Subject: Handling stations for gas cylinders

We equip test shops that inspect and refit gas cylinders. Today two people lift each cylinder onto the bench. We want a floor-mounted pneumatic balancing manipulator arm that one person guides by hand. It needs a gripper, and a fixture in which the cylinder is clamped and tilted. We would take about 120 stations a year.

The cylinders are 164 mm in diameter and 690 mm long, and they lie flat. They weigh from 8 kg (composite) to 80 kg (thick-walled steel) and come in batches of one weight. The arm must carry 80 kg and reach 2.7 m from its column with the cylinder about 0.9 m above the floor. It should serve supports from 200 mm to 1.3 m high and swing at least 300° round the column. Raising or lowering the load should take no more than 80 N of hand force. The fixture should tilt at least 10° each way and lock when level.

The column may take a 600 mm square of floor, on 250 mm of reinforced concrete. The clear height is 3.6 m. A complete station should weigh no more than 600 kg. The shops are dry and indoors, with clean, dry air at 6 bar but no electricity at the stations.

If the air fails or a hose comes off, the load must stay up and the gripper must hold. Nobody should be able to release a hanging cylinder, or catch a hand when the fixture closes. We will have the arm assessed to EN 14238.

We aim at a price of 16,000 euros a station, with any tooling paid out of that.

---

**What 80 kg at 2.7 m asks of the floor**

The load alone tips the column with 80 × 9.81 × 2.71 = 2.1 kN m. With the arm and tool I estimate 5 kN m. A loose, ballasted foot 600 mm square would need 80 × 2.41 / 0.3 = 640 kg for the load alone, which breaks the mass limit. So the foot is bolted down: a 530 mm square plate with eight M20 chemical anchors on a 450 mm square. Four jack screws set the slew axis plumb before grouting, because a free arm drifts downhill.

**Lifting with little hand force**

A carriage on a tall mast would give a straight lift. Its rollers, 400 mm apart, would carry 5 / 0.4 = 12.5 kN each, and even 0.5 % rolling drag on the two is 125 N. That exceeds the 80 N allowed. A parallelogram on pivots has less drag and keeps the tool upright. Its links are 1,400 mm long and 160 mm apart, and swing from −28° to +32°. That gives 1,400 × (sin 28° + sin 32°) = 1,400 mm of lift.

I estimate 2,760 N m at the upper pivot with 80 kg on the tool and the arm level. A counterweight on the 350 mm tail would weigh 2,760 / (9.81 × 0.35) = 800 kg. An air cylinder of 160 mm bore with a 40 mm rod gives 18,850 mm² × 0.5 MPa × 0.35 m = 3,300 N m at 5 bar. A 125 mm bore with a 32 mm rod would give only 2,010 N m.

The cylinder stands behind the mast and pulls the tail down. Its crosshead lies 20 mm above the link's line. The moment then follows the load's within 1.5 % over the stroke, about 30 N at the tool. On the line itself, the error at the top would be 5 %, or more than 100 N.

**Arm sections and pivots**

The upper link is 100 × 60 × 5 mm tube in S355. Where its tail plates end, 1.8 kN × 1.06 m gives about 50 MPa in bending, and the pull along the link adds about 10 MPa. With the forearm square to it, 1.8 kN m of twist adds 1,800,000 / (2 × 95 × 55 × 5) = 34 MPa of shear. The forearm, 1,100 mm from axis to axis, is 80 × 60 × 4 mm tube. Plates on both sides of its root bring the 1.7 kN m there down to about 44 MPa; the bare tube beyond them sees about 60 MPa.

Each link eye runs on two sealed roller bearings on a 35 mm pin. The slew, elbow and swivel run on pairs of taper roller bearings with 80, 60 and 40 mm bores. A spacer faced to length sets the preload, so the fitter does not judge it by feel.

These three axes have no drive; the operator moves them. Each has a disc brake with the same 63 mm cylinder. Springs set it and air releases it, because an arm without air could not set a brake that works by air. The springs press with 1.0 kN, or 1.1 kN when lifted. At 5 bar the air lifts with 2,800 mm² × 0.5 MPa = 1.4 kN; below 1,100 / 2,800 = 0.39 MPa, or 3.9 bar, the springs win and park the arm. With friction of 0.4 on two faces at 180 mm radius, the slew brake holds 0.4 × 2 × 1,000 × 0.18 = 144 N m, or 53 N at the tool. A firm push still moves the arm, and the brake would not stop a collision.

**Ending a swing without breaking a brake**

At 1 m/s, with the load 2.29 m out as drawn, the arm brings ½ × 930 × (1/2.29)² = 89 J into the slew stop, with the inertia estimated. The aluminium calipers should not see that. A steel dog in a polyurethane sleeve therefore hangs from the slew spindle's flange, and a lug welded through the disc meets it. The elbow and swivel have their own dogs. The slew turns 330°, the elbow 303° and the swivel 330°.

**Holding a cylinder when the air goes**

A magnet does not hold composite, and suction ends with the air. Two steel jaws with acetal pads, cut to a 120° vee, reach under the work instead. An 80 kg cylinder wedges each jaw outward with 392 / tan 30° = 680 N; each jaw's 63 mm cylinder pulls with 1,460 N at 5 bar. A check valve keeps that squeeze.

A spring also shoots a 10 mm bolt through a lug on each jaw. A jaw can then give 5 mm, while the work falls through only at 82 − 64.2 = 17.8 mm.

A spring-closed valve on the lift cylinder traps its air if the supply fails, and a fuse shuts if the arm runs away. The gripper opens only when the lift pressure shows that a support carries the work. A valve at the head cuts the release over about the last 20 mm of descent, where the arm's own stops could imitate a support.

**The fixture stands on the floor**

Hung from the arm, the fixture's own weight would come off the payload. It gets its own welded stand. Lined saddles, straps and two end jaws hold the cylinder. A self-locking 40:1 worm gearbox tilts the cradle 15° each way, and an index pin locks it at level and at both ends. The clamp jaw moves only while two shrouded buttons, 300 mm apart, are held.

**Making 120 a year without moulds**

The price has to carry any tooling, so there are no castings or moulds of our own. Plates are laser or plasma cut, tubes are sawn, and pivots are turned from bar. Bearing seats that welding would distort are finished afterwards. Folded sheet makes the boxes and the tool head. Calipers, saddles and the fixture's jaws are milled aluminium. One caliper serves all three brakes, and one eye and one pin serve all four link pivots.

Cylinders, valves, bearings, rails, the worm gearbox and the 23 litre receiver are bought.

**Air lines**

All control is by air. The supply enters the column and rises through the hollow slew spindle to the control box. One conduit follows the upper link to the elbow. Its tubes drop through the elbow spindle and run inside the forearm. A second conduit takes them in a wide bow to the tool, with slack for the swivel.

**Assembly and service**

The pedestal is anchored, set plumb and grouted first. The slew unit, mast and head follow, then the lift cylinder, links and elbow. The forearm, drop tube and gripper come after them, and the fixture last. The gripper is built on a bench, where its second rail is set parallel by running the jaws. The elbow buffer slips off its dog and can be renewed in place. The slew buffer has only 2 mm below it, so the slew spindle must be lifted out first. Each brake is fitted and taken apart with air in its cylinder: without it the springs hold the cylinder 15 mm off its seat, and its screws enter the caliper by only 100 − 74 − 15 = 11 mm.

**Check against the brief**

- Payload 80 kg: met by calculation, using 84 % of the lift's moment at 5 bar and about a quarter of the upper link's yield strength; to be proved by a load test.
- Reach 2.7 m: met at the swivel axis, 2.71 m from the slew axis with the arm level and the cylinder's axis at 0.87 m. The gripper's middle lies 30 mm off the swivel axis, so it reaches 2.68 to 2.74 m as the tool is turned. Turned inward it is 20 mm short: the buyer must allow that, or the forearm grow. At the top of the lift the swivel axis comes in to 2.50 m.
- Supports from 200 mm to 1.3 m: met, from about 150 mm to 1.52 m.
- Swing 300°: met, 330°.
- Hand force 80 N: missed if the controls are let go too soon or too late, otherwise to be tested. Geometry takes about 30 N; seal and bearing friction are unknown. The lift pressure must also have built up fully: letting go of the controls half a second too soon leaves 80 × 0.5 / 3 = 13 kg, or 130 N, to the hand until both are held again. That is a miss: the handlebar needs a full-pressure indicator, which the model lacks.
- Tilt 10° and lock when level: met, 15° each way.
- Floor 600 mm square: met, 530 mm. The anchors go 170 mm into the 250 mm slab and pull about 5 / (3 × 0.45) = 3.7 kN each with the arm square to the plate, and 5.2 kN at a corner with the arm over it, to be checked for the shop's concrete.
- Height 3.6 m: met, about 3.2 m over the conduit with the arm up.
- Mass 600 kg: met by estimate, 455 kg; it may come near 500 kg.
- Air at 6 bar and no electricity: met; the controls work from 5 bar up, and nothing is electric.
- Air loss, release of a hanging load, and safe closing: provided for; to be tested.
- EN 14238: to be assessed, once the fatigue of the arm's welds is worked out.
- Price: not costed; parts, labour and jigs have to be priced against the 16,000 euros. Cut and welded steel, shared parts and the absence of moulds serve it.

Weak spots, of which I accept only the last; the first two stay open and must be settled before release:

- One pressure is set for each batch. If the full pressure came by itself to an 8 kg cylinder on the 80 kg setting, the arm would jump an estimated 0.35 m before the fuses stopped it. With the straps open, the lift pressure therefore builds only while both hands hold the controls that shut the jaws, and stays put once the cylinder lifts and either is let go. It takes 3 s to build, so letting go half a second late still leaves about 80 × 0.5 / 3 = 13 kg too much lift. Nothing but the operator's care sees to it that the straps and end jaws are open. Under shut ones the full pressure builds unnoticed, and the arm jumps the whole 0.35 m when they are opened, so they must be open before the gripper shuts. The jump that remains has to be tested, and so has how long the pressure stays put. Two devices must still be added: a valve that ends the build-up at lift-off, and an interlock that blocks it while a strap or end jaw is shut.
- The buffers' stiffness is estimated. At 25 kN the slew dog reaches 25,000 × 22.5 / 1,534 = 370 MPa, hence 42CrMo4. The ends of the slew lug's weld may yield locally, so the first arm gets a stop test. The blow with the arm folded, which turns faster, has to be worked out first, and the lug's 4 mm fillets enlarged if they fail.
- The gripper suits one diameter, the brief's 164 mm.

design.py (build123d, millimetres) builds the pieces and their assembly, and ends with product, the parts list, where each made piece names the folder of its shop programs. Its other words: bodies: what moves as one, the first standing still; joins: how the copies of a body hold; joints: a tree, each at 0 in the pose drawn; stops: copies that meet at the end of a range; loops: pins that close a linkage; couples: gears, screws, belts and cables; followers: pushed along until they touch; cables: drawn only; order: each copy with the way it comes from, and how far; show: about six seconds of the product at work; stands: false if it is held, hung or bolted down; mounted: what a wall, door or bench holds; carries: the load of its use; yearly: how many are made in a year; spec: the ratings, loads, sizes and flows of such a product; drives: what moves each axis; tools: tool points with their payload; unit: two parts of one bought reducer or screw. Part 1 of 7:

FILE: design.py
"""Floor-mounted pneumatic balancing manipulator, 80 kg at 2.7 m, with a gripper for gas cylinders and the tilting fixture that it loads."""

import functools
import math
from collections import namedtuple

from build123d import *


# ---------------------------------------------------------------- stock and standard sizes
T1, T2, T3, T5, T6, T8, T10, T13, T16, T19, T25, T32 = 0.91, 1.52, 3.04, 4.76, 6.35, 7.94, 9.53, 12.7, 15.88, 19.05, 25.4, 31.75  # sheet and plate gauges
CLEAR = {4: 4.5, 5: 5.5, 6: 6.6, 8: 9, 10: 11, 12: 13.5, 16: 17.5, 20: 22}  # ISO 273 clearance holes
PITCH = {4: 0.7, 5: 0.8, 6: 1, 8: 1.25, 10: 1.5, 12: 1.75, 16: 2, 20: 2.5}
CORE = {4: 3.3, 5: 4.2, 6: 5, 8: 6.8, 10: 8.5, 12: 10.2, 16: 14, 20: 17.5}  # tap drills
CAP_HEAD = {4: (7, 3), 5: (8.5, 4), 6: (10, 5), 8: (13, 6), 10: (16, 8), 12: (18, 10), 16: (24, 14)}  # ISO 4762: head, key
BUTTON_HEAD = {4: (7.6, 2.2, 2.5), 5: (9.5, 2.75, 3), 6: (10.5, 3.3, 4)}  # ISO 7380: head, height, key
HEXAGON = {4: (7, 2.8, 3.2), 5: (8, 3.5, 4.7), 6: (10, 4, 5.2), 8: (13, 5.3, 6.8), 10: (16, 6.4, 8.4), 12: (18, 7.5, 10.8), 16: (24, 10, 14.8), 20: (30, 12.5, 18)}  # flats, bolt head, nut
NYLON_COLLAR = {4: (6.6, 1.8), 8: (12.2, 2.4), 10: (15, 3), 12: (16.9, 3.6)}  # ISO 10511: across, high
WASHER = {8: (8.4, 16, 1.6), 12: (13, 24, 2.5), 20: (21, 37, 3)}  # ISO 7089
WIDE_WASHER = {8: (8.4, 24, 2)}  # ISO 7093
HEAVY_WASHER = {10: (10.5, 25, 4), 12: (13, 30, 6)}  # DIN 7349
G18, G14, G12, G34 = (9.73, 0.907), (13.16, 1.337), (20.96, 1.814), (26.44, 1.814)  # ISO 228 pipe threads: diameter, pitch
LOW, HIGH = (Align.CENTER, Align.CENTER, Align.MIN), (Align.CENTER, Align.CENTER, Align.MAX)

Taper = namedtuple("Taper", "name bore od width cone cup roller count angle shoulder seal nut")  # seal: width; nut: pitch, outside, height
SLEW_BEARING = Taper("32016", 80, 125, 29, 29, 22, 10.4, 27, 15.75, 100, 12, (2, 105, 15))
ELBOW_BEARING = Taper("32012", 60, 95, 23, 23, 17.5, 8, 26, 16, 75, 10, (2, 80, 11))
SWIVEL_BEARING = Taper("32008", 40, 68, 19, 19, 14.5, 6.6, 22, 13.86, 50, 8, (1.5, 58, 9))
BEARING_FIT, CUP_FIT, RELIEF = -0.02, 0.04, 4.15  # g6 seats, as the load turns with the cones and the nuts clamp them; P7 bores; thread relief
SHIELD_T, SPACER_PLAY, SPACER_WALL = 1, 0.5, 4  # grease shield under each nut, and the spacer between the cones

PILLOW_H, PILLOW_L, PILLOW_W, PILLOW_BOLTS, PILLOW_FOOT, PILLOW_HUB, PILLOW_BODY = 42.9, 165, 48, 121, 17, 41, 30  # UCP206
PILLOW_BORE, PILLOW_SEAT, PILLOW_RIM, PILLOW_INNER, PILLOW_SHORT, PILLOW_OUTER = 30, 62, 39.7, 38.1, 15.9, 19
PILLOW_SLOT, TAIL_SETTING = (21, 17), 0.5  # the tail's screws stand at the slots' outer ends, so its blocks shift only so far each way

SLEW_ANGLE, LIFT_ANGLE, ELBOW_ANGLE, SWIVEL_ANGLE = -33, 8, -64, 100
LIFT_LOW, LIFT_HIGH = -28, 32  # from level: 1400 of travel
SLEW_Z, PIVOT_Z = 1445, 2295  # middle of the slew disc; upper pivot
LINK, LINK_GAP, TAIL, TAIL_RISE = 1400, 160, 350, 20
ELBOW_OUT, ELBOW_DOWN = 210, 222  # from the upper link's far pin to the middle of the elbow disc
FOREARM, FOREARM_RISE, SWIVEL_DOWN = 1100, 3, 300
TILT_OUT, TILT_DOWN = 45, 946  # from the middle of the swivel disc to the cradle's axle

# ---------------------------------------------------------------- pedestal
BASE, BASE_T, BASE_CORNER, BASE_VENT, ANCHOR_SPAN, ANCHOR_L = 530, T16, 15, 60, 450, 65
GUSSET_REACH, GUSSET_H, GUSSET_LAND = 275, 355, 12
JACK_SPAN, FLANGE_GUSSET = (450, 330), (44, 50)  # four jack screws set the slew axis plumb before the plate is grouted
COLUMN_D, COLUMN_WALL, COLUMN_TOP, INLET_Z = 152, 6, 1255, 480  # wall and air inlet
FLANGE_D, FLANGE_T, FLANGE_PCD, FLANGE_BORE, SLEW_SPIGOT, SPIGOT_H = 250, 22, 205, 128, 140, 4

# ---------------------------------------------------------------- brakes: heights from the middle of the disc
Disc = namedtuple("Disc", "d bore pcd screw window window_pcd holes")
SLEW_DISC = Disc(400, 140.4, 168, 8, 50, 260, 30)
ELBOW_DISC = Disc(300, 76, 93, 8, 36, 180, 30)
SWIVEL_DISC = Disc(270, 80.4, 102, 6, 28, 164, 20)
DISC_FACE, RIM_HOLE, RIM_HOLE_IN, PAD_IN = T8 / 2, 11, 16, 20
PAD_D, PAD_T, PAD_GAP, PUCK_H = 30, 6, 1, 22  # the gap on each side of the disc
CALIPER_TOP, CALIPER_FLANGE, CALIPER_ROOF, CALIPER_WEB, CALIPER_BOTTOM = 40, 13, 14, -9, -20
CALIPER_SIDE, CALIPER_W, CALIPER_BACK, CALIPER_THROAT, CALIPER_NOSE, CALIPER_BOLTS = 90, 52, 55, 23, 22, 70
JAW_W, JAW_FACE, JAW_BACK, JAW_FOOT, JAW_TOP, CROSS_BOLT = 30, 30, 52, 15, 38, (42, 14)
SLEEVE_D, SLEEVE_L, SLEEVE_HOLE = 12, 15, 12.2  # cylinder and caliper float on four sleeves, so both pads bear alike
BRAKE_TOP = CALIPER_TOP + SLEEVE_L  # the cylinder rests on the bracket
BRAKE_SEAT = BRAKE_TOP - T13
BRAKE_BORE, BRAKE_H, BRAKE_CAP, BRAKE_ROD, BRAKE_PISTON, BRAKE_WELL = 63, 74, 14, 20, 30, (52, 24)  # the springs that set the brake lie in the piston's well

# ---------------------------------------------------------------- slew unit: heights from the middle of its disc
SLEW_FOOT = COLUMN_TOP + FLANGE_T - SLEW_Z
SLEW_SEATS = (-146, -48)  # backs of the two cups
SLEW_RIM, SLEW_RIM_T, SLEW_WAIST, SLEW_BORE = 190, 12, 113, 40
MAST_FLANGE_D, MAST_PCD, MAST_SPIGOT, SPINDLE_NECK, MAST_FLANGE_BORE = 225, 190, 130, 90, 110
MAST_FOOT = SLEW_Z + BRAKE_TOP + 2 * FLANGE_T

# ---------------------------------------------------------------- mast and head
MAST_D, MAST_WALL, MAST_TOP = 140, 6, 1945
DECK_L, DECK_W, DECK_T, DECK_BOLTS, DECK_DOWEL, DECK_VENT = 250, 200, T13, (190, 160), 80, 60
MAST_GUSSET, MAST_GUSSET_ANGLE = (55, 72), 24
BRACKET_W, BRACKET_H, BRACKET_Z, BRACKET_OUT, BRACKET_DEEP, BRACKET_BEND = 300, 243, 1744, 104, 56, 5
BRACKET_BOLTS, HOSE_X, HOSE_STEP, HOSE_HOLE, HOSE_BORE = (190, 180), 182, 20, 24, 15
CLEVIS_Z, CLEVIS_PIN, CLEVIS_BUSH, CLEVIS_BUSH_L, CLEVIS_EYE = 1455, 30, 34, 25, 31
LUG_TOP, YOKE = 250, (15, 125, 88, 30)  # above the clevis pin; the yoke's tips and back behind the mast's axis, and its half widths there
HEAD_FLOOR = MAST_TOP + 2 * DECK_T
CHEEK_GAP, CHEEK_T, CHEEK_W, CHEEK_TOP, CHEEK_CHAMFER = 95, T10, 250, 190, (40, 65)
HEAD_WEB_H, HEAD_WEB_X = 55, 108
LOW_STOP_EARLY = 5  # the lower link has pressed the low stop valve so far when the buffers are met
STOP_D, STOP_HEAD, STOP_HEAD_T, STOP_REACH, STOP_SCREWS, STOP_ALONG = 25, 50, 12, 16, 38, (162, -175)
STOP_BUFFER, STOP_BUFFER_BORE, STOP_PAD = (50, 15), 24.4, (50, 92)  # the sleeve on each stop, and the pad across the tail plates that lands on it

# ---------------------------------------------------------------- links
LINK_W, UPPER_H, UPPER_WALL, LOWER_H, LOWER_WALL = 60, 100, 5, 60, 3
EYE_D, EYE_L, EYE_WAIST = 90, 90, 62
PIN_D, PIN_SEAT, PIN_HEAD, PIN_HEAD_T, PIN_SCREWS = 35, 45, 72, 8, 58  # seat: the cheeks' bores; the head lies on the rear cheek
ROLLER_OD, ROLLER_W, ROLLER_RING, SPACER_COLLAR = 72, 28, 46, (EYE_WAIST - 1, 10)  # bearings 22207, sealed
TAIL_DEPTH, TAIL_NOSE, SHELF_L, SHELF_W, SHELF_WINDOW, TAIL_PILLOW_Y = 80, 340, 176, 164, (144, 62), 56
SHELF_TOP = TAIL_RISE - PILLOW_H
CROSSHEAD_D, CROSSHEAD_L, CROSSHEAD_FLATS, CROSSHEAD_SPAN = 66, 58, 50, 160
LIFT_BORE, LIFT_STROKE, LIFT_SIDE, LIFT_CAP, LIFT_BODY, LIFT_EYE, LIFT_TIE = 160, 380, 180, 44, 506, 45, 140
LIFT_ROD, LIFT_THREAD, LIFT_THREAD_L, LIFT_NUT, LIFT_SPARE, CLEVIS_GAP, CLEVIS_W = 40, 36, 72, 18, 15, 27, 60  # the spare stroke at each end lets the buffers give 8
UPPER_CLIPS, CLIP_Y, CLIP_SCREW, CLIP_AXIS, CONDUIT = (420, 800, 1180), -5, 21, 15.3, 25

# ---------------------------------------------------------------- elbow, forearm and swivel: heights from the middle of their discs
ELBOW_HOUSING_D, ELBOW_FOOT, ELBOW_TOP, ELBOW_SEATS, ELBOW_WAIST = 125, 16, 150, (52, 127), 85  # the nuts stand above its top
ELBOW_CAP_D, ELBOW_CAP_H, ELBOW_CAP_ROOM, ELBOW_CAP_PCD = 123, 36, (96, 28), 110
ELBOW_CHEEK_R, ELBOW_CHEEK_FOOT, ELBOW_CHEEK_NOSE, ELBOW_WEB_X, ELBOW_WEB_H = 50, 204, 52, 53, 190  # the web stands on the stop block
HUB_D, HUB_FOOT, HUB_FLAT, HUB_FLAT_TOP, HUB_ROOM, ELBOW_BORE, HUB_PORT = 125, -123, 45, -28, (72, -40), 30, 25
FOREARM_W, FOREARM_H, FOREARM_WALL, FOREARM_Z, POST, POST_WALL = 60, 80, 4, -78, 60, 5
ROOT_PLATE = (255, 105, 24)  # on each side of the forearm's root: length, length at full height, height of its tip
FOREARM_END, FOREARM_GLAND, FOREARM_LIP = FOREARM + POST / 2 + 6, FOREARM - 10, 3
SWIVEL_HOUSING_D, SWIVEL_FOOT, SWIVEL_SEATS, SWIVEL_WAIST, SWIVEL_RIM, SWIVEL_RIM_T, SWIVEL_SPIGOT = 85, -95, (-79, -31), 60, 120, 10, 80
SWIVEL_SHANK, SWIVEL_BORE, SWIVEL_FLANGE_T = 95, 20, 12  # the nuts stand below the housing, inside the drop flange
DROP_FLANGE_D, DROP_FLANGE_T, DROP_PCD, DROP_D, DROP_WALL, DROP_SOCKET, DROP_GUSSET = 135, 26, 110, 63.5, 4, 3, (30, 48)
DROP_FOOT, FOOT_L, FOOT_W, FOOT_BOLTS, FOOT_GUSSET = -663, 225, 150, (140, 110), (66, 80)

# ---------------------------------------------------------------- swing stops: a buffer hangs on a dog from each pivot's weldment, and a steel lug meets it
Stop = namedtuple("Stop", "angle radius buffer lug_angle lug_t")  # the dog's place from the caliper, and its buffer's diameter; the lug's place on the disc, and its thickness
SLEW_STOP = Stop(225, 147, 63, 30, 12)
ELBOW_STOP = Stop(180, 173, 90, 0, FOREARM_W + 2 * T8)  # the forearm's plated root is its lug
SWIVEL_STOP = Stop(180, 82, 32, 270, 10)
SLEW_LUG_W, SWIVEL_LUG_W, LUG_STUB, STOP_GAP = 50, 25, 6, 2  # stub: under the disc; gap: from a lug to the caliper, and from a buffer to the disc
DOG_HEAD, DOG_HEAD_T, DOG_LEAD, DOG_PRESS, DOG_GRIP = 30, 4, 1, 0.05, 0.5  # press, grip: how tight a dog is in its block (u6 in H7) and in its buffer
BUFFER_BORE, BUFFER_H = 24, 32
SLEW_BLOCK_W, SLEW_BLOCK_Z, DISC_PIN = 60, DISC_FACE + STOP_GAP + BUFFER_H, (10, 20)  # two spring pins key the slew disc against the blow
ELBOW_BLOCK, ELBOW_BLOCK_MITRE = (40, 130, 50), 42  # under both cheeks; the forearm passes below its mitred ends
DOG_D, DOG_FOOT, DOG_FOOT_T, DOG_SCREW, SWIVEL_BUFFER_H = 17, 32, 11, 10, 25  # the swivel's dog, which stops only the tool

# ---------------------------------------------------------------- handlebar and boxes: from the middle of the swivel disc, but the heights of the control box and tank from the floor
HANDLE_W, HANDLE_H, HANDLE_D, HANDLE_WALL, HANDLE_BEND, HANDLE_Y, HANDLE_Z = 565, 392, 25, 2, 50, -200, -518
STANDOFF, STANDOFF_WALL, HANDLE_PLATE, HANDLE_SCREWS = 50, 4, (72, 86), (48, 64)
BUTTON_BOX, BUTTON_BOX_X, BUTTON_BOX_FRONT, BUTTON_ROWS, PANEL_HOLE = (85, 232, 66.52), 200, -223, (70, 18, -30, -78), 22.5
BUTTON_POSTS, TAB_W, TAB_LAP, TAB_SCREWS = ((-29, 100), (29, -100)), 30, 20, 16
JUNCTION, JUNCTION_FRONT, JUNCTION_POSTS, JUNCTION_GLANDS = (230, 108, 66.52), -112, ((-98, 40), (98, 40), (-98, -40), (98, -40)), (62, -16)
JUNCTION_SIDE, JUNCTION_SCREWS, JUNCTION_SHELF = (-14, 44), 76, (100, 54)  # end glands and screws lie 44 behind its face
LOGIC, LOGIC_Z, LOGIC_SCREWS = (184, 22, 52), 37, 80  # the valve block under its ceiling, how far its middle lies behind the face, and its screws
CONTROL_BOX, CONTROL_Z, BOX_SPACER, DOOR_DEEP, DOOR_GAP = (450, 370, 150), 1705, 10, 20, 2
VALVE_PLATE, VALVE_POSTS, VALVE_POST_H = (400, 330), (380, 300), 30
HINGE_Y, HINGE_L, HINGE_W, HINGE_T, HINGE_KNUCKLE, HINGE_HOLES = 115, 60, 40, 1.2, 2.7, (13, 40)
LOCK_X, LOCK_D, LOCK_FLATS, LOCK_DEEP, LOCK_PLUG, LOCK_CAM, KEEPER = -172, 19, 16, 30, 13, 40, (20, 40)
TANK_D, TANK_H, TANK_DISH, TANK_WALL, TANK_Y, TANK_Z, TANK_PORTS, TANK_PORT_ANGLE = 265, 470, 50, 2.5, -250, 1725, (135, -90), 22
TANK_PLATE, TANK_PLATE_AT, TANK_PLUG_AT = (40, 65, 1), (-24, 140), (-130, -116)  # degrees wide, high and thick; degrees round and height

# ---------------------------------------------------------------- gripper: heights from the middle of the swivel disc, x from the middle of its head
HEAD_X, HEAD_L, HEAD_IN, HEAD_DEEP, HEAD_BEND, HEAD_KEYHOLE = -30, 255, 296, 88, 8, 22
HEAD_TOP, HEAD_W, HEAD_GLAND = DROP_FOOT - T10, HEAD_IN + 2 * T6, (-48, 102)
BED, BED_X, BED_END_SCREWS, BED_CROSS_SCREWS = (30, 50), 86, (20, 40), (26, 42)  # the bars under which the rails lie; screws from their undersides
BED_Z, BED_L = HEAD_TOP - HEAD_DEEP, HEAD_IN - 2 * T1  # shims to suit fill the gap to the folded walls
BED_SHOULDER, BED_DOWELS, DOWEL = 3, ((-7, 6), (7, 34)), (5, 16)  # dowels: along the bed and from its underside
RAIL_L, RAIL_W, RAIL_H, RAIL_WAIST, RAIL_PITCH, RAIL_SINK = 290, 20, 17.5, 14.6, 60, (6, 9.5, 8.5)  # profile rail, size 20; hole, counterbore and its depth
BLOCK_L, BLOCK_STEEL, BLOCK_W, BLOCK_H, BLOCK_GAP, BLOCK_SCREWS, BLOCK_Y = 92.2, 65.2, 44, 30, 4.6, (50, 32), 66  # its long carriage
CARRIAGE_L, CARRIAGE_Y, CARRIAGE_T, CARRIAGE_SEAT = 290, (22, 131), 9, 50  # inner and outer edge; thickness and width of the milled seats
CARRIAGE_Z = BED_Z - BLOCK_H - CARRIAGE_T
GRIP_Z, GRIP_STROKE, GRIP_SPARE, GRIP_BODY, GRIP_ROD_OUT, MOUNT_T, MOUNT_H = -738, 30, 2.5, 79, 8, 25.4, 76  # the spare stroke takes up thinner cylinders
HANGER_Y, HANGER_W, TONGUE_W, TONGUE_TOP = MOUNT_T / 2 + GRIP_BODY + GRIP_ROD_OUT + GRIP_SPARE, 106, 44, 20
RIB = (16, 100, 40)  # height, length, from the hanger's middle
VEE_H, VEE_T, VEE_SLOPE, VEE_ROUND, VEE_SCREWS, VEE_FLOOR = 110, 38, 30, 10, (60, 44), 9  # the pads' 120 degree vee
REST_W, REST_GAP, REST_TUBE_HOLE = 30, 1.5, 6  # above the work
SENSOR, SENSOR_SCREWS, SENSOR_TUBES, SENSOR_UP, SENSOR_STROKE, SENSOR_PRESSED = (32, 28, 14), 14, 12, 27, 14, 7  # the plunger valves; up: from the pressed plunger's tip to the screws
LATCH, LATCH_NOSE, LATCH_SCREWS, LATCH_BOLT, LATCH_BORE, LATCH_STROKE = (62, 30, 26), 8, (50, 17), 10, 20, 20  # the locking cylinder under the mount
LATCH_Z, LATCH_GAP, LATCH_PLAY = GRIP_Z - MOUNT_H / 2 - LATCH[2] / 2, 1, 5  # gap: beside each lug; play: what a jaw gives before the bolt holds it
LATCH_LUG = (45, 15, 33, 22)  # from the gripper's middle plane: its root, its full part and its tip; its height
LIMITER_D, LIMITER_FIT = 11, 0.1  # steel sleeves in the acetal pads and rests take the screws' preload

# ---------------------------------------------------------------- the fixture's stand: from the cradle's axle
FLOOR = ELBOW_DOWN + SWIVEL_DOWN + TILT_DOWN - PIVOT_Z - LINK * math.sin(math.radians(LIFT_ANGLE))
LEDGE, LEDGE_WALL, LEDGE_SLEEVE, PILLOW_Y, LOW_RAIL_Z = (660, 50, 40), 3, 20, 248, -525  # all of it is the same tube
LEDGE_BOTTOM, LEG_X = -PILLOW_H - LEDGE[2], (LEDGE[0] - LEDGE[2]) / 2
STAND_FOOT, STAND_ANCHOR, STAND_STUD = (120, 80), 55, 35
GEAR_RATIO, GEAR_FLANGE, GEAR_SCREWS, GEAR_D, GEAR_Z, WORM_DOWN, WORM_OUT = 40, (132, 96, 10), (110, 64), 110, (52, 104), 55, 120  # the tilt's worm gearbox
GEAR_SQUARE, GEAR_SQUARE_L, GEAR_SLOT, STAND_VALVE, STAND_VALVE_AT, STAND_VALVE_SCREWS = 19, 30, 34, (80, 44, 36), (-140, -55), 60
STAND_PANEL_H, STAND_PANEL_Z, STAND_BUTTONS = 50, -174, (-250, -100, 50)  # across the rear legs: one hand, stop, the other hand

# ---------------------------------------------------------------- cradle: from its axle
WORK_D, WORK_L, WORK_Z, WORK_X, WORK_BOSS = 164, 690, 40, -76, (100, 22)
ROD_D, ROD_Y, ROD_Z, ROD_ENDS, ROD_LAND = 16, 170, (34, -66), (-538, 522), 18
SIDE_Y, SIDE_R, SIDE_CENTRE, SIDE_TOP, SIDE_HUMP, AXLE_HOLE = 190, 220, 58, 20, 60, 34
CARRIER, CARRIER_X, CARRIER_SCREWS = (60, 38, 132), 169, 38
AXLE_COLLAR, AXLE_END, TILT_STOP_D, TILT_STOP_L, TILT_STOP_DOWN = 40, 274, 16, 45, 5  # the stops lie behind the rear plate
END_HUMP, END_HOLE, CLAMP_BOLTS = 50, 30, 56.5
JAW_X, JAW_CROWN, JAW_LAND, BUSH_OD, BUSH_L, BUSH_FLANGE, BUSH_FLANGE_T = (-481, 455), 110, 22, 22, 32, 28, 3  # inner faces
CUP_D, CUP_H, CUP_BORE, CUP_MOUTH, CUP_SEAT, CUP_PCD = 180, 38, 80, 112, 28, 146
SADDLE_X, SADDLE_TOP, SADDLE_LAND, SEAT_R, SEAT_FLARE, LINER_T = (-260, 100), 49, 15, 84, 25, 3  # the lined seat is 4 wider than the work
STRAP_W, STRAP_R, STRAP_RISE, STRAP_BEND, STRAP_FOOT, STRAP_HOLES = 45, 84, 15, 5, 116, (40, 75)  # holes: degrees from the crown
STRAP_PIVOT, STRAP_OPEN, STRAP_PIN, STRAP_EYE, STRAP_HORN, STRAP_GAP = (141, 23), 110, (8, 35), 12, 36, 19.6  # above the saddle's top
STRAP_GUSSET = (30, 3)  # a lug runs up the arch: degrees from level, and the land at its tip
PLUNGER_THREAD, PLUNGER_L, PLUNGER_HEX, PLUNGER_PIN, PLUNGER_TRAVEL, PLUNGER_KNOB = (12, 1.5), 20, (14, 7), 6, 6, (25, 24)  # the catch
COLLAR_D, COLLAR_L, COLLAR_X = 34, 48, -335
LEAD_D, LEAD_L, LEAD_TIP, LEAD_STUB, LEAD_NUT, THRUST_T, WHEEL_D, WHEEL_H = 20, 168, 16, (12, 30), (75, 20), 2, 125, 50
CLAMP_STROKE, CLAMP_SIDE, CLAMP_BODY, GRIP_D, GRIP_L = 160, 75.5, 209, 28, 90
INDEX_R, INDEX_STEP, INDEX_PIN, INDEX_HOLE = 120, 15, 16, 16.5
LOCK_PLATE, LOCK_SCREWS, LOCK_STROKE, LOCK_SIDE, LOCK_BODY, LOCK_BOLTS, LOCK_ROD_OUT = (130, 66), (112, 24), 15, 54.5, 60, 38, 22
LOCK_SETTING, LOCK_BRACKET_Y = 10, PILLOW_Y - LEDGE[1] / 2 + 2 * LEDGE_WALL  # holes that let the lock plate shift 1 mm each way
GUIDE_D, GUIDE_SPIGOT, GUIDE_L, GUIDE_BORE, GUIDE_BUSH_L, GUIDE_HOLE = 30, 25, 41, 18, 20, 42


def sin(degrees):
    return math.sin(math.radians(degrees))


def cos(degrees):
    return math.cos(math.radians(degrees))


def tan(degrees):
    return math.tan(math.radians(degrees))


def circle_of(count, diameter, start=0):
    """Points evenly spaced on a pitch circle."""
    return [(diameter / 2 * cos(start + 360 * k / count), diameter / 2 * sin(start + 360 * k / count)) for k in range(count)]


def corners(width, height, x=0, y=0):
    """The four corners of a rectangle about (x, y)."""
    return [(x + a * width / 2, y + b * height / 2) for a in (-1, 1) for b in (-1, 1)]


def turn(x, y, degrees):
    return x * cos(degrees) - y * sin(degrees), x * sin(degrees) + y * cos(degrees)


def anticlockwise(points):
    area = sum(a[0] * b[1] - b[0] * a[1] for a, b in zip(points, points[1:] + points[:1]))
    return points if area > 0 else points[::-1]


def outline(*points):
    """A flat outline through corners (x, y), or (x, y, radius) where one is rounded."""
    with BuildSketch() as sketch:
        Polygon(*anticlockwise([p[:2] for p in points]), align=None)
        for x, y, radius in (p for p in points if len(p) > 2):
            fillet(sketch.vertices().sort_by_distance((x, y, 0))[0], radius)
    return sketch.sketch


def half_section(*points):
    """The half section of a turned piece through corners (diameter, z), or (diameter, z, chamfer)."""
    spots, path = [Vector(p[0] / 2, p[1]) for p in points], []
    for k, (point, spot) in enumerate(zip(points, spots)):
        ways = [(spots[(k + step) % len(spots)] - spot).normalized() for step in (-1, 1)]
        path += [spot + way * point[2] for way in ways] if len(point) > 2 else [spot]
    with BuildSketch(Plane.XZ) as sketch:
        Polygon(*[(p.X, p.Y) for p in path], align=None)
    return sketch.sketch


def tapped(d, depth):
    """The room of a blind tapped hole below z = 0: thread, tap drill and drill point."""
    drilled = depth + 2.5 * PITCH[d]
    with BuildPart() as hole:
        revolve(half_section((0, 0), (d, 0), (d, -depth), (CORE[d], -depth), (CORE[d], -drilled), (0, -drilled - 0.3 * CORE[d])), Axis.Z)
    return hole.part


def reamed(d, depth):
    """The room of a blind reamed hole below z = 0, with its pilot and drill point."""
    pilot, drilled = d - 0.2, depth + 2
    with BuildPart() as hole:
        revolve(half_section((0, 0), (d, 0), (d, -depth), (pilot, -depth), (pilot, -drilled), (0, -drilled - 0.3 * pilot)), Axis.Z)
    return hole.part


def box_section(width, height, wall, plane=Plane.XY):
    """A cold-formed hollow section, EN 10219."""
    with BuildSketch(plane) as sketch:
        RectangleRounded(width, height, 2 * wall)
        RectangleRounded(width - 2 * wall, height - 2 * wall, wall, mode=Mode.SUBTRACT)
    return sketch.sketch


def channel_section(width, depth, t, bend):
    """A folded channel in the YZ plane: its web lies on z = 0 and its flanges rise."""
    with BuildSketch(Plane.YZ) as sketch:
        RectangleRounded(width, 2 * depth, bend + t, align=(Align.CENTER, Align.MIN))
        with Locations((0, t)):
            RectangleRounded(width - 2 * t, 2 * depth, bend, align=(Align.CENTER, Align.MIN), mode=Mode.SUBTRACT)
        Rectangle(width, depth, align=(Align.CENTER, Align.MIN), mode=Mode.INTERSECT)
    return sketch.sketch


def tray(width, height, depth):
    """A box folded from one sheet: its floor lies on z = 0, and the long walls cover the ends of the short ones."""
    edge, seam = 2 * T2, 0.2
    with BuildPart() as box:
        extrude(channel_section(height, 2 * edge, T2, T2), width / 2 - edge, both=True)
        extrude(channel_section(width, 2 * edge, T2, T2).rotate(Axis.Z, 90), height / 2 - edge, both=True)
        with Locations((0, (height - T2) / 2, edge), (0, (T2 - height) / 2, edge)):
            Box(width, T2, depth - edge, align=LOW)
        with Locations(((width - T2) / 2, 0, edge), ((T2 - width) / 2, 0, edge)):
            Box(T2, height - 2 * (T2 + seam), depth - edge, align=LOW)
    return box.part


def facing(point, way):
    """A place whose z axis points that way: a screw's head, a fitting's outlet."""
    way = Vector(way).normalized()
    across = Vector(1, 0, 0) if abs(way.X) < 0.9 else Vector(0, 1, 0)
    return Plane(origin=point, x_dir=across - way * across.dot(way), z_dir=way).location


X, Y, Z = Vector(1, 0, 0), Vector(0, 1, 0), Vector(0, 0, 1)


# ================================================================ pedestal
ANCHORS = [(a * ANCHOR_SPAN / 2, b * ANCHOR_SPAN / 2) for a in (-1, 0, 1) for b in (-1, 0, 1) if a or b]
JACKS = corners(*JACK_SPAN)
COLUMN_BOLTS = circle_of(8, FLANGE_PCD, 22.5)
MAST_BOLTS = circle_of(8, MAST_PCD, 22.5)


def make_base_plate():
    with BuildPart() as plate:
        with BuildSketch():
            RectangleRounded(BASE, BASE, BASE_CORNER)
            Circle(BASE_VENT / 2, mode=Mode.SUBTRACT)  # drains the column
        extrude(amount=BASE_T)
        with Locations(*ANCHORS):
            Hole(CLEAR[20] / 2)
        with Locations(*JACKS):
            Hole(16 / 2)
    return plate.part


def gusset(width, height, t, land, relief):
    """A triangular gusset with blunt tips; its square corner is cut back to clear the weld behind it."""
    with BuildPart() as plate:
        extrude(outline((relief, 0), (width, 0), (width, land), (land, height), (0, height), (0, relief)), t)
    return plate.part


def make_base_gusset():
    return gusset(GUSSET_REACH - COLUMN_D / 2, GUSSET_H, T8, GUSSET_LAND / 2, GUSSET_LAND)


def make_flange_gusset():
    return gusset(*FLANGE_GUSSET, T8, 5, 8)


def make_column_tube():
    with BuildPart() as tube:
        with BuildSketch():
            Circle(COLUMN_D / 2)
            Circle(COLUMN_D / 2 - COLUMN_WALL, mode=Mode.SUBTRACT)
        extrude(amount=COLUMN_TOP - BASE_T)
        with Locations(facing((0, COLUMN_D / 2, INLET_Z), Y)):
            Hole(G12[0] / 2, 2 * COLUMN_WALL)  # G1/2 air inlet
    return tube.part


def make_column_flange():
    pilot = COLUMN_D - 2 * COLUMN_WALL - 0.5
    with BuildPart() as flange:
        revolve(half_section((FLANGE_BORE, -SPIGOT_H), (pilot, -SPIGOT_H, 1), (pilot, 0), (FLANGE_D, 0, 1), (FLANGE_D, FLANGE_T, 1), (SLEW_SPIGOT, FLANGE_T, 1),
                             (SLEW_SPIGOT, FLANGE_T - SPIGOT_H - 1), (FLANGE_BORE, FLANGE_T - SPIGOT_H - 1)), Axis.Z)
        with Locations(*COLUMN_BOLTS):
            Hole(CLEAR[16] / 2)
    return flange.part


# ================================================================ the three vertical pivots and their brakes
def disc_screws(disc):
    return circle_of(6, disc.pcd, 30)


def pad_radius(disc):
    return disc.d / 2 - PAD_IN


DISC_PINS = circle_of(2, SLEW_DISC.pcd, SLEW_STOP.lug_angle + 90)


def dog_place(stop, z):
    return Rot(0, 0, stop.angle) * Pos(stop.radius, 0, z)


def lug_place(disc, stop, width):
    """Just inside the caliper's nose."""
    return Rot(0, 0, stop.lug_angle) * Pos(pad_radius(disc) - CALIPER_NOSE - STOP_GAP - width / 2, 0, 0)


SLEW_LUG, SWIVEL_LUG = lug_place(SLEW_DISC, SLEW_STOP, SLEW_LUG_W), lug_place(SWIVEL_DISC, SWIVEL_STOP, SWIVEL_LUG_W)


def dead_angle(stop):
    """Degrees between a dog and the middle of its lug when the lug meets the buffer."""
    return math.degrees(math.asin((stop.lug_t + stop.buffer) / 2 / stop.radius))


def brake_disc(disc, *lugs):
    with BuildPart() as plate:
        with BuildSketch():
            Circle(disc.d / 2)
            Circle(disc.bore / 2, mode=Mode.SUBTRACT)
            with PolarLocations(disc.window_pcd / 2, 6):
                Circle(disc.window / 2, mode=Mode.SUBTRACT)
            with PolarLocations(disc.d / 2 - RIM_HOLE_IN, disc.holes):
                Circle(RIM_HOLE / 2, mode=Mode.SUBTRACT)
            for place, width, t in lugs:  # the stop lug's slot
                with Locations(place):
                    Rectangle(width + 0.2, t + 0.2, mode=Mode.SUBTRACT)
        extrude(amount=T8)
        with Locations(*disc_screws(disc)):
            Hole(CLEAR[disc.screw] / 2)
    return plate.part


def make_slew_disc():
    with BuildPart() as disc:
        add(brake_disc(SLEW_DISC, (SLEW_LUG, SLEW_LUG_W, SLEW_STOP.lug_t)))
        with Locations(*DISC_PINS):
            Hole(DISC_PIN[0] / 2)
    return disc.part


def make_elbow_disc():
    return brake_disc(ELBOW_DISC)


def make_swivel_disc():
    return brake_disc(SWIVEL_DISC, (SWIVEL_LUG, SWIVEL_LUG_W, SWIVEL_STOP.lug_t))


def make_slew_housing():
    od, pilot, rim = SLEW_BEARING.od - CUP_FIT, SLEW_SPIGOT - 0.08, -DISC_FACE - SLEW_RIM_T
    with BuildPart() as housing:
        revolve(half_section((od, SLEW_FOOT - SPIGOT_H, 1), (pilot, SLEW_FOOT - SPIGOT_H, 1), (pilot, SLEW_FOOT), (FLANGE_D, SLEW_FOOT, 1), (FLANGE_D, SLEW_FOOT + FLANGE_T, 1),
                             (SLEW_RIM, SLEW_FOOT + FLANGE_T), (COLUMN_D, SLEW_FOOT + FLANGE_T), (COLUMN_D, rim), (SLEW_RIM, rim), (SLEW_RIM, -DISC_FACE, 1), (pilot, -DISC_FACE), (pilot, 1, 1),
                             (od, 1, 1), (od, SLEW_SEATS[1]), (SLEW_WAIST, SLEW_SEATS[1]), (SLEW_WAIST, SLEW_SEATS[0]), (od, SLEW_SEATS[0])), Axis.Z)
        with Locations(*[(x, y, SLEW_FOOT) for x, y in COLUMN_BOLTS]):
            Hole(CLEAR[16] / 2, FLANGE_T)
        with Locations(*[(x, y, -DISC_FACE) for x, y in disc_screws(SLEW_DISC)]):
            Hole(SLEW_DISC.screw / 2, SLEW_RIM_T)
        with Locations(*[(x, y, -DISC_FACE) for x, y in DISC_PINS]):
            Hole(DISC_PIN[0] / 2, SLEW_RIM_T)
    return housing.part


def journal(bearing, back, shoulder, nuts):
    """A spindle's corners from its free end to its shoulder: thread for the nuts, relief, and the seats of the two cones."""
    (pitch, _, height), way = bearing.nut, math.copysign(1, back - shoulder)
    root, seat, end = bearing.bore - 1.5 * pitch, bearing.bore + BEARING_FIT, back + way * (SHIELD_T + nuts * height + 2)
    return [(bearing.bore, end, 0.75 * pitch), (bearing.bore, back), (root, back), (root, back - way * RELIEF), (seat, back - way * RELIEF, 0.5), (seat, shoulder)]


SLEW_CONES = (SLEW_SEATS[0] - SLEW_BEARING.width, SLEW_SEATS[1] + SLEW_BEARING.width)  # backs of the cones
ELBOW_CONES = (ELBOW_SEATS[0] - ELBOW_BEARING.width, ELBOW_SEATS[1] + ELBOW_BEARING.width)
SWIVEL_CONES = (SWIVEL_SEATS[0] - SWIVEL_BEARING.width, SWIVEL_SEATS[1] + SWIVEL_BEARING.width)
SLEW_JOURNAL = journal(SLEW_BEARING, *SLEW_CONES, 1)
ELBOW_JOURNAL = journal(ELBOW_BEARING, *reversed(ELBOW_CONES), 2)
SWIVEL_JOURNAL = journal(SWIVEL_BEARING, *SWIVEL_CONES, 2)


def cone_spacer(bearing, seats):
    """The nut clamps both cones against it; it is faced to the measured length that gives their preload."""
    bore, outside = bearing.bore + SPACER_PLAY, bearing.bore + 2 * SPACER_WALL
    with BuildPart() as spacer:
        revolve(half_section((bore, seats[0], 0.5), (outside, seats[0]), (outside, seats[1]), (bore, seats[1], 0.5)), Axis.Z)
    return spacer.part


def make_slew_spacer():
    return cone_spacer(SLEW_BEARING, SLEW_SEATS)


def make_elbow_spacer():
    return cone_spacer(ELBOW_BEARING, ELBOW_SEATS)


def make_swivel_spacer():
    return cone_spacer(SWIVEL_BEARING, SWIVEL_SEATS)


def make_slew_spindle():
    bearing, top = SLEW_BEARING, BRAKE_TOP + FLANGE_T + SPIGOT_H - 6  # room for the upper weld
    with BuildPart() as spindle:
        revolve(half_section((SLEW_BORE, SLEW_JOURNAL[0][1]), *SLEW_JOURNAL, (bearing.shoulder, SLEW_CONES[1], 2), (bearing.shoulder, BRAKE_TOP),
                             (SPINDLE_NECK - 0.2, BRAKE_TOP), (SPINDLE_NECK - 0.2, top, 1), (SLEW_BORE, top)), Axis.Z)
    return spindle.part


def make_spindle_flange():
    spigot, top = MAST_SPIGOT - 0.08, FLANGE_T + SPIGOT_H
    with BuildPart() as flange:
        revolve(half_section((SPINDLE_NECK, 0, 1), (MAST_FLANGE_D, 0, 1), (MAST_FLANGE_D, FLANGE_T, 1), (spigot, FLANGE_T), (spigot, top, 1), (SPINDLE_NECK, top)), Axis.Z)
        with Locations(*MAST_BOLTS):
            Hole(CLEAR[12] / 2)
    return flange.part


def brake_bracket(disc, start):
    """The plate that carries a caliper below and its cylinder above, from x = start out to the rim."""
    pad = pad_radius(disc)
    with BuildSketch() as sketch:
        add(outline((start, -CALIPER_SIDE / 2), (pad + CALIPER_SIDE / 2, -CALIPER_SIDE / 2, 5), (pad + CALIPER_SIDE / 2, CALIPER_SIDE / 2, 5), (start, CALIPER_SIDE / 2)))
        with Locations((pad, 0)):
            Circle(PAD_D / 2 + 1, mode=Mode.SUBTRACT)
        with Locations(*corners(CALIPER_BOLTS, CALIPER_BOLTS, pad)):
            Circle(SLEEVE_HOLE / 2, mode=Mode.SUBTRACT)
    return sketch.sketch


def make_slew_brake_bracket():
    x, y = MAST_BOLTS[0]
    with BuildPart() as bracket:
        extrude(brake_bracket(SLEW_DISC, x), T13)
        extrude(outline((x - 18, -y - 18, 8), (x + 22, -y - 18, 8), (x + 32, -CALIPER_SIDE / 2), (x + 32, CALIPER_SIDE / 2), (x + 22, y + 18, 8), (x - 18, y + 18, 8)), T13)
        with Locations((x, y), (x, -y)):  # on two of the mast's screws
            Hole(CLEAR[12] / 2)
    return bracket.part


def make_elbow_brake_bracket():
    with BuildPart() as bracket:
        extrude(brake_bracket(ELBOW_DISC, 48), T13)
        Hole(ELBOW_HOUSING_D / 2)  # hugs the housing
    return bracket.part


def make_swivel_brake_bracket():
    with BuildPart() as bracket:
        extrude(brake_bracket(SWIVEL_DISC, -SWIVEL_STOP.radius - DOG_FOOT / 2 - 3), T13)
        fillet(bracket.edges().filter_by(Axis.Z).group_by(Axis.X)[0], 30)
        Hole(SWIVEL_BEARING.shoulder / 2)
        with Locations(dog_place(SWIVEL_STOP, 0)):  # its tail carries the dog behind the post
            Hole(CLEAR[DOG_SCREW] / 2)
    return bracket.part


def make_caliper():
    """The pad's axis is z, and +x points away from the disc's centre."""
    under = CALIPER_TOP - CALIPER_FLANGE
    with BuildPart() as body:
        for front, width, z0, z1 in ((-CALIPER_SIDE / 2, CALIPER_SIDE, under, CALIPER_TOP), (-CALIPER_NOSE, CALIPER_W, CALIPER_ROOF, under), (CALIPER_THROAT, CALIPER_W, CALIPER_BOTTOM, CALIPER_ROOF)):
            with Locations((front, 0, z0)):  # flange, roof and ribs
                Box(CALIPER_BACK - front, width, z1 - z0, align=(Align.MIN, Align.CENTER, Align.MIN))
        with Locations((JAW_FACE, 0, 0)):  # the jaw's groove, between the ribs
            Box(CALIPER_BACK, JAW_W + 0.2, 4 * CALIPER_TOP, align=(Align.MIN, Align.CENTER, Align.CENTER), mode=Mode.SUBTRACT)
        with Locations((0, 0, CALIPER_WEB)):  # the jaw's foot passes under the web
            Box(2 * CALIPER_BACK, JAW_W + 0.2, CALIPER_TOP, align=HIGH, mode=Mode.SUBTRACT)
        Hole(PAD_D / 2 + 0.1)
        with Locations(*corners(CALIPER_BOLTS, CALIPER_BOLTS)):
            Hole(8 / 2)
        with Locations(facing((CROSS_BOLT[0], 0, CROSS_BOLT[1]), Y)):
            Hole(10.2 / 2)
    return body.part


JAW_SEAT = -DISC_FACE - PAD_GAP - PAD_T


def make_caliper_jaw():
    bottom = JAW_SEAT - JAW_FOOT
    with BuildPart() as jaw:
        with BuildSketch(Plane.XZ):
            add(outline((-PAD_D / 2 - 1, bottom), (JAW_BACK, bottom), (JAW_BACK, JAW_TOP), (JAW_FACE, JAW_TOP), (JAW_FACE, JAW_SEAT), (-PAD_D / 2 - 1, JAW_SEAT)))
        extrude(amount=JAW_W / 2, both=True)
        Hole(8 / 2)
        with Locations(facing((CROSS_BOLT[0], 0, CROSS_BOLT[1]), Y)):
            Hole(10.2 / 2)
    return jaw.part


def make_stop_dog():
    """From its block's underside. It is pressed down to its head, and the buffer is pushed on its free end."""
    seat, shank, top = STOP_D + DOG_PRESS, BUFFER_BORE + DOG_GRIP, T32 + DOG_HEAD_T
    with BuildPart() as dog:
        revolve(half_section((0, -BUFFER_H), (shank, -BUFFER_H, 1.5), (shank, -DOG_LEAD), (seat, 0), (seat, T32), (DOG_HEAD, T32), (DOG_HEAD, top, 0.5), (0, top)), Axis.Z)
    return dog.part


def make_swivel_dog():
    """Its screw draws the foot against the tail of the brake bracket; the buffer is pushed on."""
    shank, end = DOG_D + DOG_GRIP, -DOG_FOOT_T - SWIVEL_BUFFER_H
    with BuildPart() as dog:
        revolve(half_section((DOG_SCREW, 0), (DOG_FOOT, 0, 0.5), (DOG_FOOT, -DOG_FOOT_T, 0.5), (shank, -DOG_FOOT_T), (shank, end, 1.5), (DOG_SCREW, end)), Axis.Z)
    return dog.part


def make_slew_stop_block():
    """About its dog; it is welded all round to the rim of the spindle flange, between two of the mast's nuts."""
    with BuildPart() as block:
        with BuildSketch():
            Circle(SLEW_BLOCK_W / 2)
            Rectangle(SLEW_STOP.radius, SLEW_BLOCK_W, align=(Align.MAX, Align.CENTER))
            with Locations((-SLEW_STOP.radius, 0)):
                Circle(MAST_FLANGE_D / 2, mode=Mode.SUBTRACT)
        extrude(amount=T32)
        Hole(STOP_D / 2)
    return block.part


def make_elbow_stop_block():
    """About its dog, whose head is sunk clear of the lower link's eye."""
    width, length, height = ELBOW_BLOCK
    foot = length / 2 - height * tan(ELBOW_BLOCK_MITRE)
    with BuildPart() as block:
        with BuildSketch(Plane.YZ):
            add(outline((-foot, 0), (foot, 0), (length / 2, height), (-length / 2, height)))
        extrude(amount=width / 2, both=True)
        with Locations((0, 0, height)):
            CounterBoreHole(STOP_D / 2, DOG_HEAD / 2 + 0.5, height - T32)
    return block.part


def stop_lug(width, t):
    """It passes under the caliper's flange. It stands through its disc, with 4 mm fillets on both faces so that the disc stays flat."""
    foot, top = -DISC_FACE - LUG_STUB, CALIPER_TOP - CALIPER_FLANGE - STOP_GAP
    with BuildPart() as lug:
        with BuildSketch(Plane.XY.offset(foot)):
            Rectangle(width, t)
        extrude(amount=top - foot)
    return lug.part


def make_slew_stop_lug():
    return stop_lug(SLEW_LUG_W, SLEW_STOP.lug_t)


def make_swivel_stop_lug():
    return stop_lug(SWIVEL_LUG_W, SWIVEL_STOP.lug_t)


# ================================================================ mast and head
def make_mast_flange():
    pilot = MAST_D - 2 * MAST_WALL - 0.5
    with BuildPart() as flange:
        revolve(half_section((MAST_FLANGE_BORE, SPIGOT_H + 1), (MAST_SPIGOT, SPIGOT_H + 1), (MAST_SPIGOT, 0, 1), (MAST_FLANGE_D, 0, 1), (MAST_FLANGE_D, FLANGE_T, 1), (pilot, FLANGE_T),
                             (pilot, FLANGE_T + SPIGOT_H, 1), (MAST_FLANGE_BORE, FLANGE_T + SPIGOT_H)), Axis.Z)
        with Locations(*MAST_BOLTS):
            Hole(CLEAR[12] / 2)
    return flange.part


def make_mast_tube():
    with BuildPart() as tube:
        with BuildSketch():
            Circle(MAST_D / 2)
            Circle(MAST_D / 2 - MAST_WALL, mode=Mode.SUBTRACT)
        extrude(amount=MAST_TOP - MAST_FOOT)
        with Locations(facing((0, MAST_D / 2, BRACKET_Z - MAST_FOOT), Y)):
            Hole(HOSE_HOLE / 2, 2 * MAST_WALL)  # the supply hose leaves here
    return tube.part

def make_deck_plate():
    """One tops the mast, and one is the floor of the head; shims between them set the elbow's axis plumb."""
    with BuildPart() as plate:
        with BuildSketch():
            RectangleRounded(DECK_L, DECK_W, 12)
            Circle(DECK_VENT / 2, mode=Mode.SUBTRACT)
        extrude(amount=DECK_T)
        with Locations(*corners(*DECK_BOLTS)):
            Hole(CLEAR[16] / 2)
        with Locations((DECK_DOWEL, 0), (-DECK_DOWEL, 0)):
            Hole(10 / 2)  # spring pins
    return plate.part


def make_mast_gusset():
    return gusset(*MAST_GUSSET, T8, 5, 9)


def make_mast_bracket():
    """Carries the receiver on one side of the mast and the control box on the other."""
    with BuildPart() as bracket:
        extrude(channel_section(BRACKET_H, BRACKET_DEEP, T5, BRACKET_BEND), BRACKET_W / 2, both=True)
        with Locations(facing((0, 0, BRACKET_OUT), Y)):
            Hole(MAST_D / 2)  # the flanges hug the mast
        with Locations(*corners(*BRACKET_BOLTS)):
            Hole(CLEAR[8] / 2)
        Hole(HOSE_HOLE / 2)  # for the supply hose
    return bracket.part


def make_cylinder_lug():
    """About the clevis pin: it is welded to the mast and on its flange, and reaches under the cylinder."""
    mast, flange, cap, foot = TAIL - MAST_D / 2, TAIL - MAST_FLANGE_D / 2 - 10, LIFT_SIDE / 2 + 14, MAST_FOOT - CLEVIS_Z
    rim = TAIL - SLEW_DISC.d / 2  # it steps up over the disc and its stop lug
    with BuildPart() as lug:
        extrude(outline((0, -CLEVIS_EYE), (rim - 32, -CLEVIS_EYE, 30), (rim + 2, 8, 30), (flange, 50, 10), (flange, foot, 8), (mast - 9, foot), (mast, foot + 9), (mast, LUG_TOP), (TAIL - YOKE[1], LUG_TOP),
                        (cap, 120, 20), (cap, CLEVIS_EYE, 15), (0, CLEVIS_EYE)), T25)
        Cylinder(CLEVIS_EYE, T25, align=LOW)
        Hole(CLEVIS_BUSH / 2)
    return lug.part


def make_lug_yoke():
    """About the mast's axis: it leads the push of the lug's top into the sides of the tube."""
    tips, back, wide, narrow = YOKE
    with BuildPart() as yoke:
        extrude(outline((-tips, -wide, 5), (-tips, wide, 5), (-back / 2, wide, 40), (-back, narrow, 20), (-back, -narrow, 20), (-back / 2, -wide, 40)), T10)
        Hole(MAST_D / 2)
    return yoke.part


LIFT_STOPS = [turn(along, -TAIL_DEPTH - STOP_BUFFER[0] / 2, angle) for along, angle in zip(STOP_ALONG, (LIFT_LOW, LIFT_HIGH))]  # from the upper pivot


PIN_SPOTS = [(side * PIN_SCREWS / 2, 0) for side in (-1, 1)]


def add_pin_bores():
    """In the cheek that is being built, from its upper pin; the pins' heads are screwed to the rear one."""
    with Locations((0, 0), (0, -LINK_GAP)):
        Hole(PIN_SEAT / 2)
        with Locations(*PIN_SPOTS):
            Hole(6 / 2)


def make_head_cheek():
    """About the upper pivot."""
    half, floor, (dx, dy) = CHEEK_W / 2, HEAD_FLOOR - PIVOT_Z, CHEEK_CHAMFER
    with BuildPart() as cheek:
        extrude(outline((-half, floor), (half, floor), (half, CHEEK_TOP - dy, 20), (half - dx, CHEEK_TOP, 10), (dx - half, CHEEK_TOP, 10), (-half, CHEEK_TOP - dy, 20)), CHEEK_T)
        add_pin_bores()
        with Locations(*LIFT_STOPS):
            Hole(STOP_D / 2)
            with Locations((0, STOP_SCREWS / 2), (0, -STOP_SCREWS / 2)):
                Hole(6 / 2)
    return cheek.part


def flat_bar(length, width, t):
    with BuildPart() as bar:
        Box(length, width, t, align=LOW)
    return bar.part


LOW_STOP_X = HEAD_WEB_X + T10 + SENSOR[2] / 2
LOW_STOP_TIP = PIVOT_Z - LINK_GAP + (LOW_STOP_X + 2) * tan(LIFT_LOW) - LOWER_H / 2 / cos(LIFT_LOW) + LOW_STOP_EARLY  # of its free plunger, which the link meets 2 off its axis
LOW_STOP_Z = LOW_STOP_TIP - SENSOR_PRESSED - SENSOR_UP


def make_head_web():
    """The front one carries the low stop valve."""
    with BuildPart() as web:
        Box(CHEEK_GAP, HEAD_WEB_H, T10, align=LOW)
        with Locations(*[(side * SENSOR_SCREWS / 2, LOW_STOP_Z - HEAD_FLOOR - HEAD_WEB_H / 2) for side in (-1, 1)]):
            Hole(5 / 2)
    return web.part


def make_head_cap():
    return flat_bar(CHEEK_W - 2 * CHEEK_CHAMFER[0] - 10, CHEEK_GAP, T6)


def make_lift_stop():
    shank, tip = STOP_D - 0.04, -CHEEK_T - STOP_REACH
    with BuildPart() as stop:
        revolve(half_section((0, tip), (shank, tip, 1), (shank, 0), (STOP_HEAD, 0), (STOP_HEAD, STOP_HEAD_T, 2), (0, STOP_HEAD_T)), Axis.Z)
        with Locations((0, STOP_SCREWS / 2), (0, -STOP_SCREWS / 2)):
            Hole(CLEAR[6] / 2)
    return stop.part


# ================================================================ parallelogram
def cope_start(radius, inside):
    """Where a tube ends, from the axis of the round that it is coped to: only its side walls are cut."""
    return round(math.sqrt(max(radius**2 - (inside / 2) ** 2, 100)))


UPPER_START, LOWER_START = cope_start(EYE_D / 2, UPPER_H - 2 * UPPER_WALL), cope_start(EYE_D / 2, LOWER_H - 2 * LOWER_WALL)


def link_tube(height, wall, start):
    with BuildPart() as tube:
        extrude(box_section(LINK_W, height, wall, Plane.YZ.offset(start)), LINK - 2 * start)
        with Locations(facing((0, 0, 0), Y), facing((LINK, 0, 0), Y)):
            Hole(EYE_D / 2)
    return tube.part


def make_upper_link():
    with BuildPart() as tube:
        add(link_tube(UPPER_H, UPPER_WALL, UPPER_START))
        with Locations(*[(x, CLIP_Y + CLIP_SCREW, UPPER_H / 2) for x in UPPER_CLIPS]):
            Hole(5 / 2, 3 * UPPER_WALL)
    return tube.part


def make_lower_link():
    with BuildPart() as tube:
        add(link_tube(LOWER_H, LOWER_WALL, LOWER_START))
        with Locations((2 * EYE_D, 0, -LOWER_H / 2)):
            Hole(5 / 2, 2 * LOWER_WALL)  # vent for welding
    return tube.part


def make_link_eye():
    end, seat, od = EYE_L / 2, EYE_L / 2 - ROLLER_W, ROLLER_OD - CUP_FIT
    with BuildPart() as eye:
        revolve(half_section((EYE_D, -end, 1), (EYE_D, end, 1), (od, end, 1), (od, seat), (EYE_WAIST, seat), (EYE_WAIST, -seat), (od, -seat), (od, -end, 1)), Axis.Z)
    return eye.part


def make_tail_plate():
    """About the upper pivot: it deepens the link there, and reaches back under the shelf."""
    seat, end, riser = SHELF_TOP - T13, -TAIL - SHELF_L / 2, -TAIL + SHELF_L / 2 + 6
    with BuildPart() as plate:
        extrude(outline((TAIL_NOSE, UPPER_H / 2 - 12, 15), (100, TAIL_DEPTH, 100), (-60, TAIL_DEPTH, 100), (-200, 40, 40), (riser, seat, 5), (end, seat), (end, seat - 7), (-365, -75, 60), (-290, -95, 60),
                        (-225, -TAIL_DEPTH, 60), (210, -TAIL_DEPTH, 100), (TAIL_NOSE, 12 - UPPER_H / 2, 15)), T10)
        Hole(EYE_D / 2 + 0.2)
        with Locations(*[(along, T10 - TAIL_DEPTH) for along in STOP_ALONG]):  # the stop pads are let in
            Box(STOP_PAD[0] + 0.5, 2 * T10, T10, align=(Align.CENTER, Align.MAX, Align.MIN), mode=Mode.SUBTRACT)
    return plate.part


def make_stop_pad():
    return flat_bar(*STOP_PAD, T10)


TAIL_BOLT_SPAN = PILLOW_BOLTS + PILLOW_SLOT[0] - 12 - 2 * TAIL_SETTING
TAIL_BOLTS = corners(TAIL_BOLT_SPAN, 2 * TAIL_PILLOW_Y)


def make_tail_shelf():
    with BuildPart() as shelf:
        with BuildSketch():
            RectangleRounded(SHELF_L, SHELF_W, 15)
            RectangleRounded(*SHELF_WINDOW, 8, mode=Mode.SUBTRACT)  # the piston rod swings in it
        extrude(amount=T13)
        with Locations(*TAIL_BOLTS):
            Hole(12 / 2)
    return shelf.part


def make_crosshead():
    """Its trunnions lie along z, and the piston rod screws in along y."""
    stub, end, half, collar, ring_face = PILLOW_BORE - 0.02, CROSSHEAD_SPAN / 2, CROSSHEAD_L / 2, PILLOW_BORE + 8, TAIL_PILLOW_Y - PILLOW_SHORT
    with BuildPart() as head:
        revolve(half_section((0, -end), (stub, -end, 1), (stub, -ring_face), (collar, -ring_face), (collar, -half), (CROSSHEAD_D, -half, 1),
                             (CROSSHEAD_D, half, 1), (collar, half), (collar, ring_face), (stub, ring_face), (stub, end, 1), (0, end)), Axis.Z)
        Box(2 * CROSSHEAD_D, CROSSHEAD_FLATS, 2 * CROSSHEAD_SPAN, mode=Mode.INTERSECT)
        with Locations(facing((0, 0, 0), Y)):
            Hole(LIFT_THREAD / 2)  # M36 x 2
    return head.part


CHEEK_OUT = CHEEK_GAP / 2 + CHEEK_T
PIN_SHOULDER, PIN_FIT = CHEEK_OUT - EYE_L / 2, PIN_SEAT - 0.04  # the eye enters its fork with 2.5 free on each side
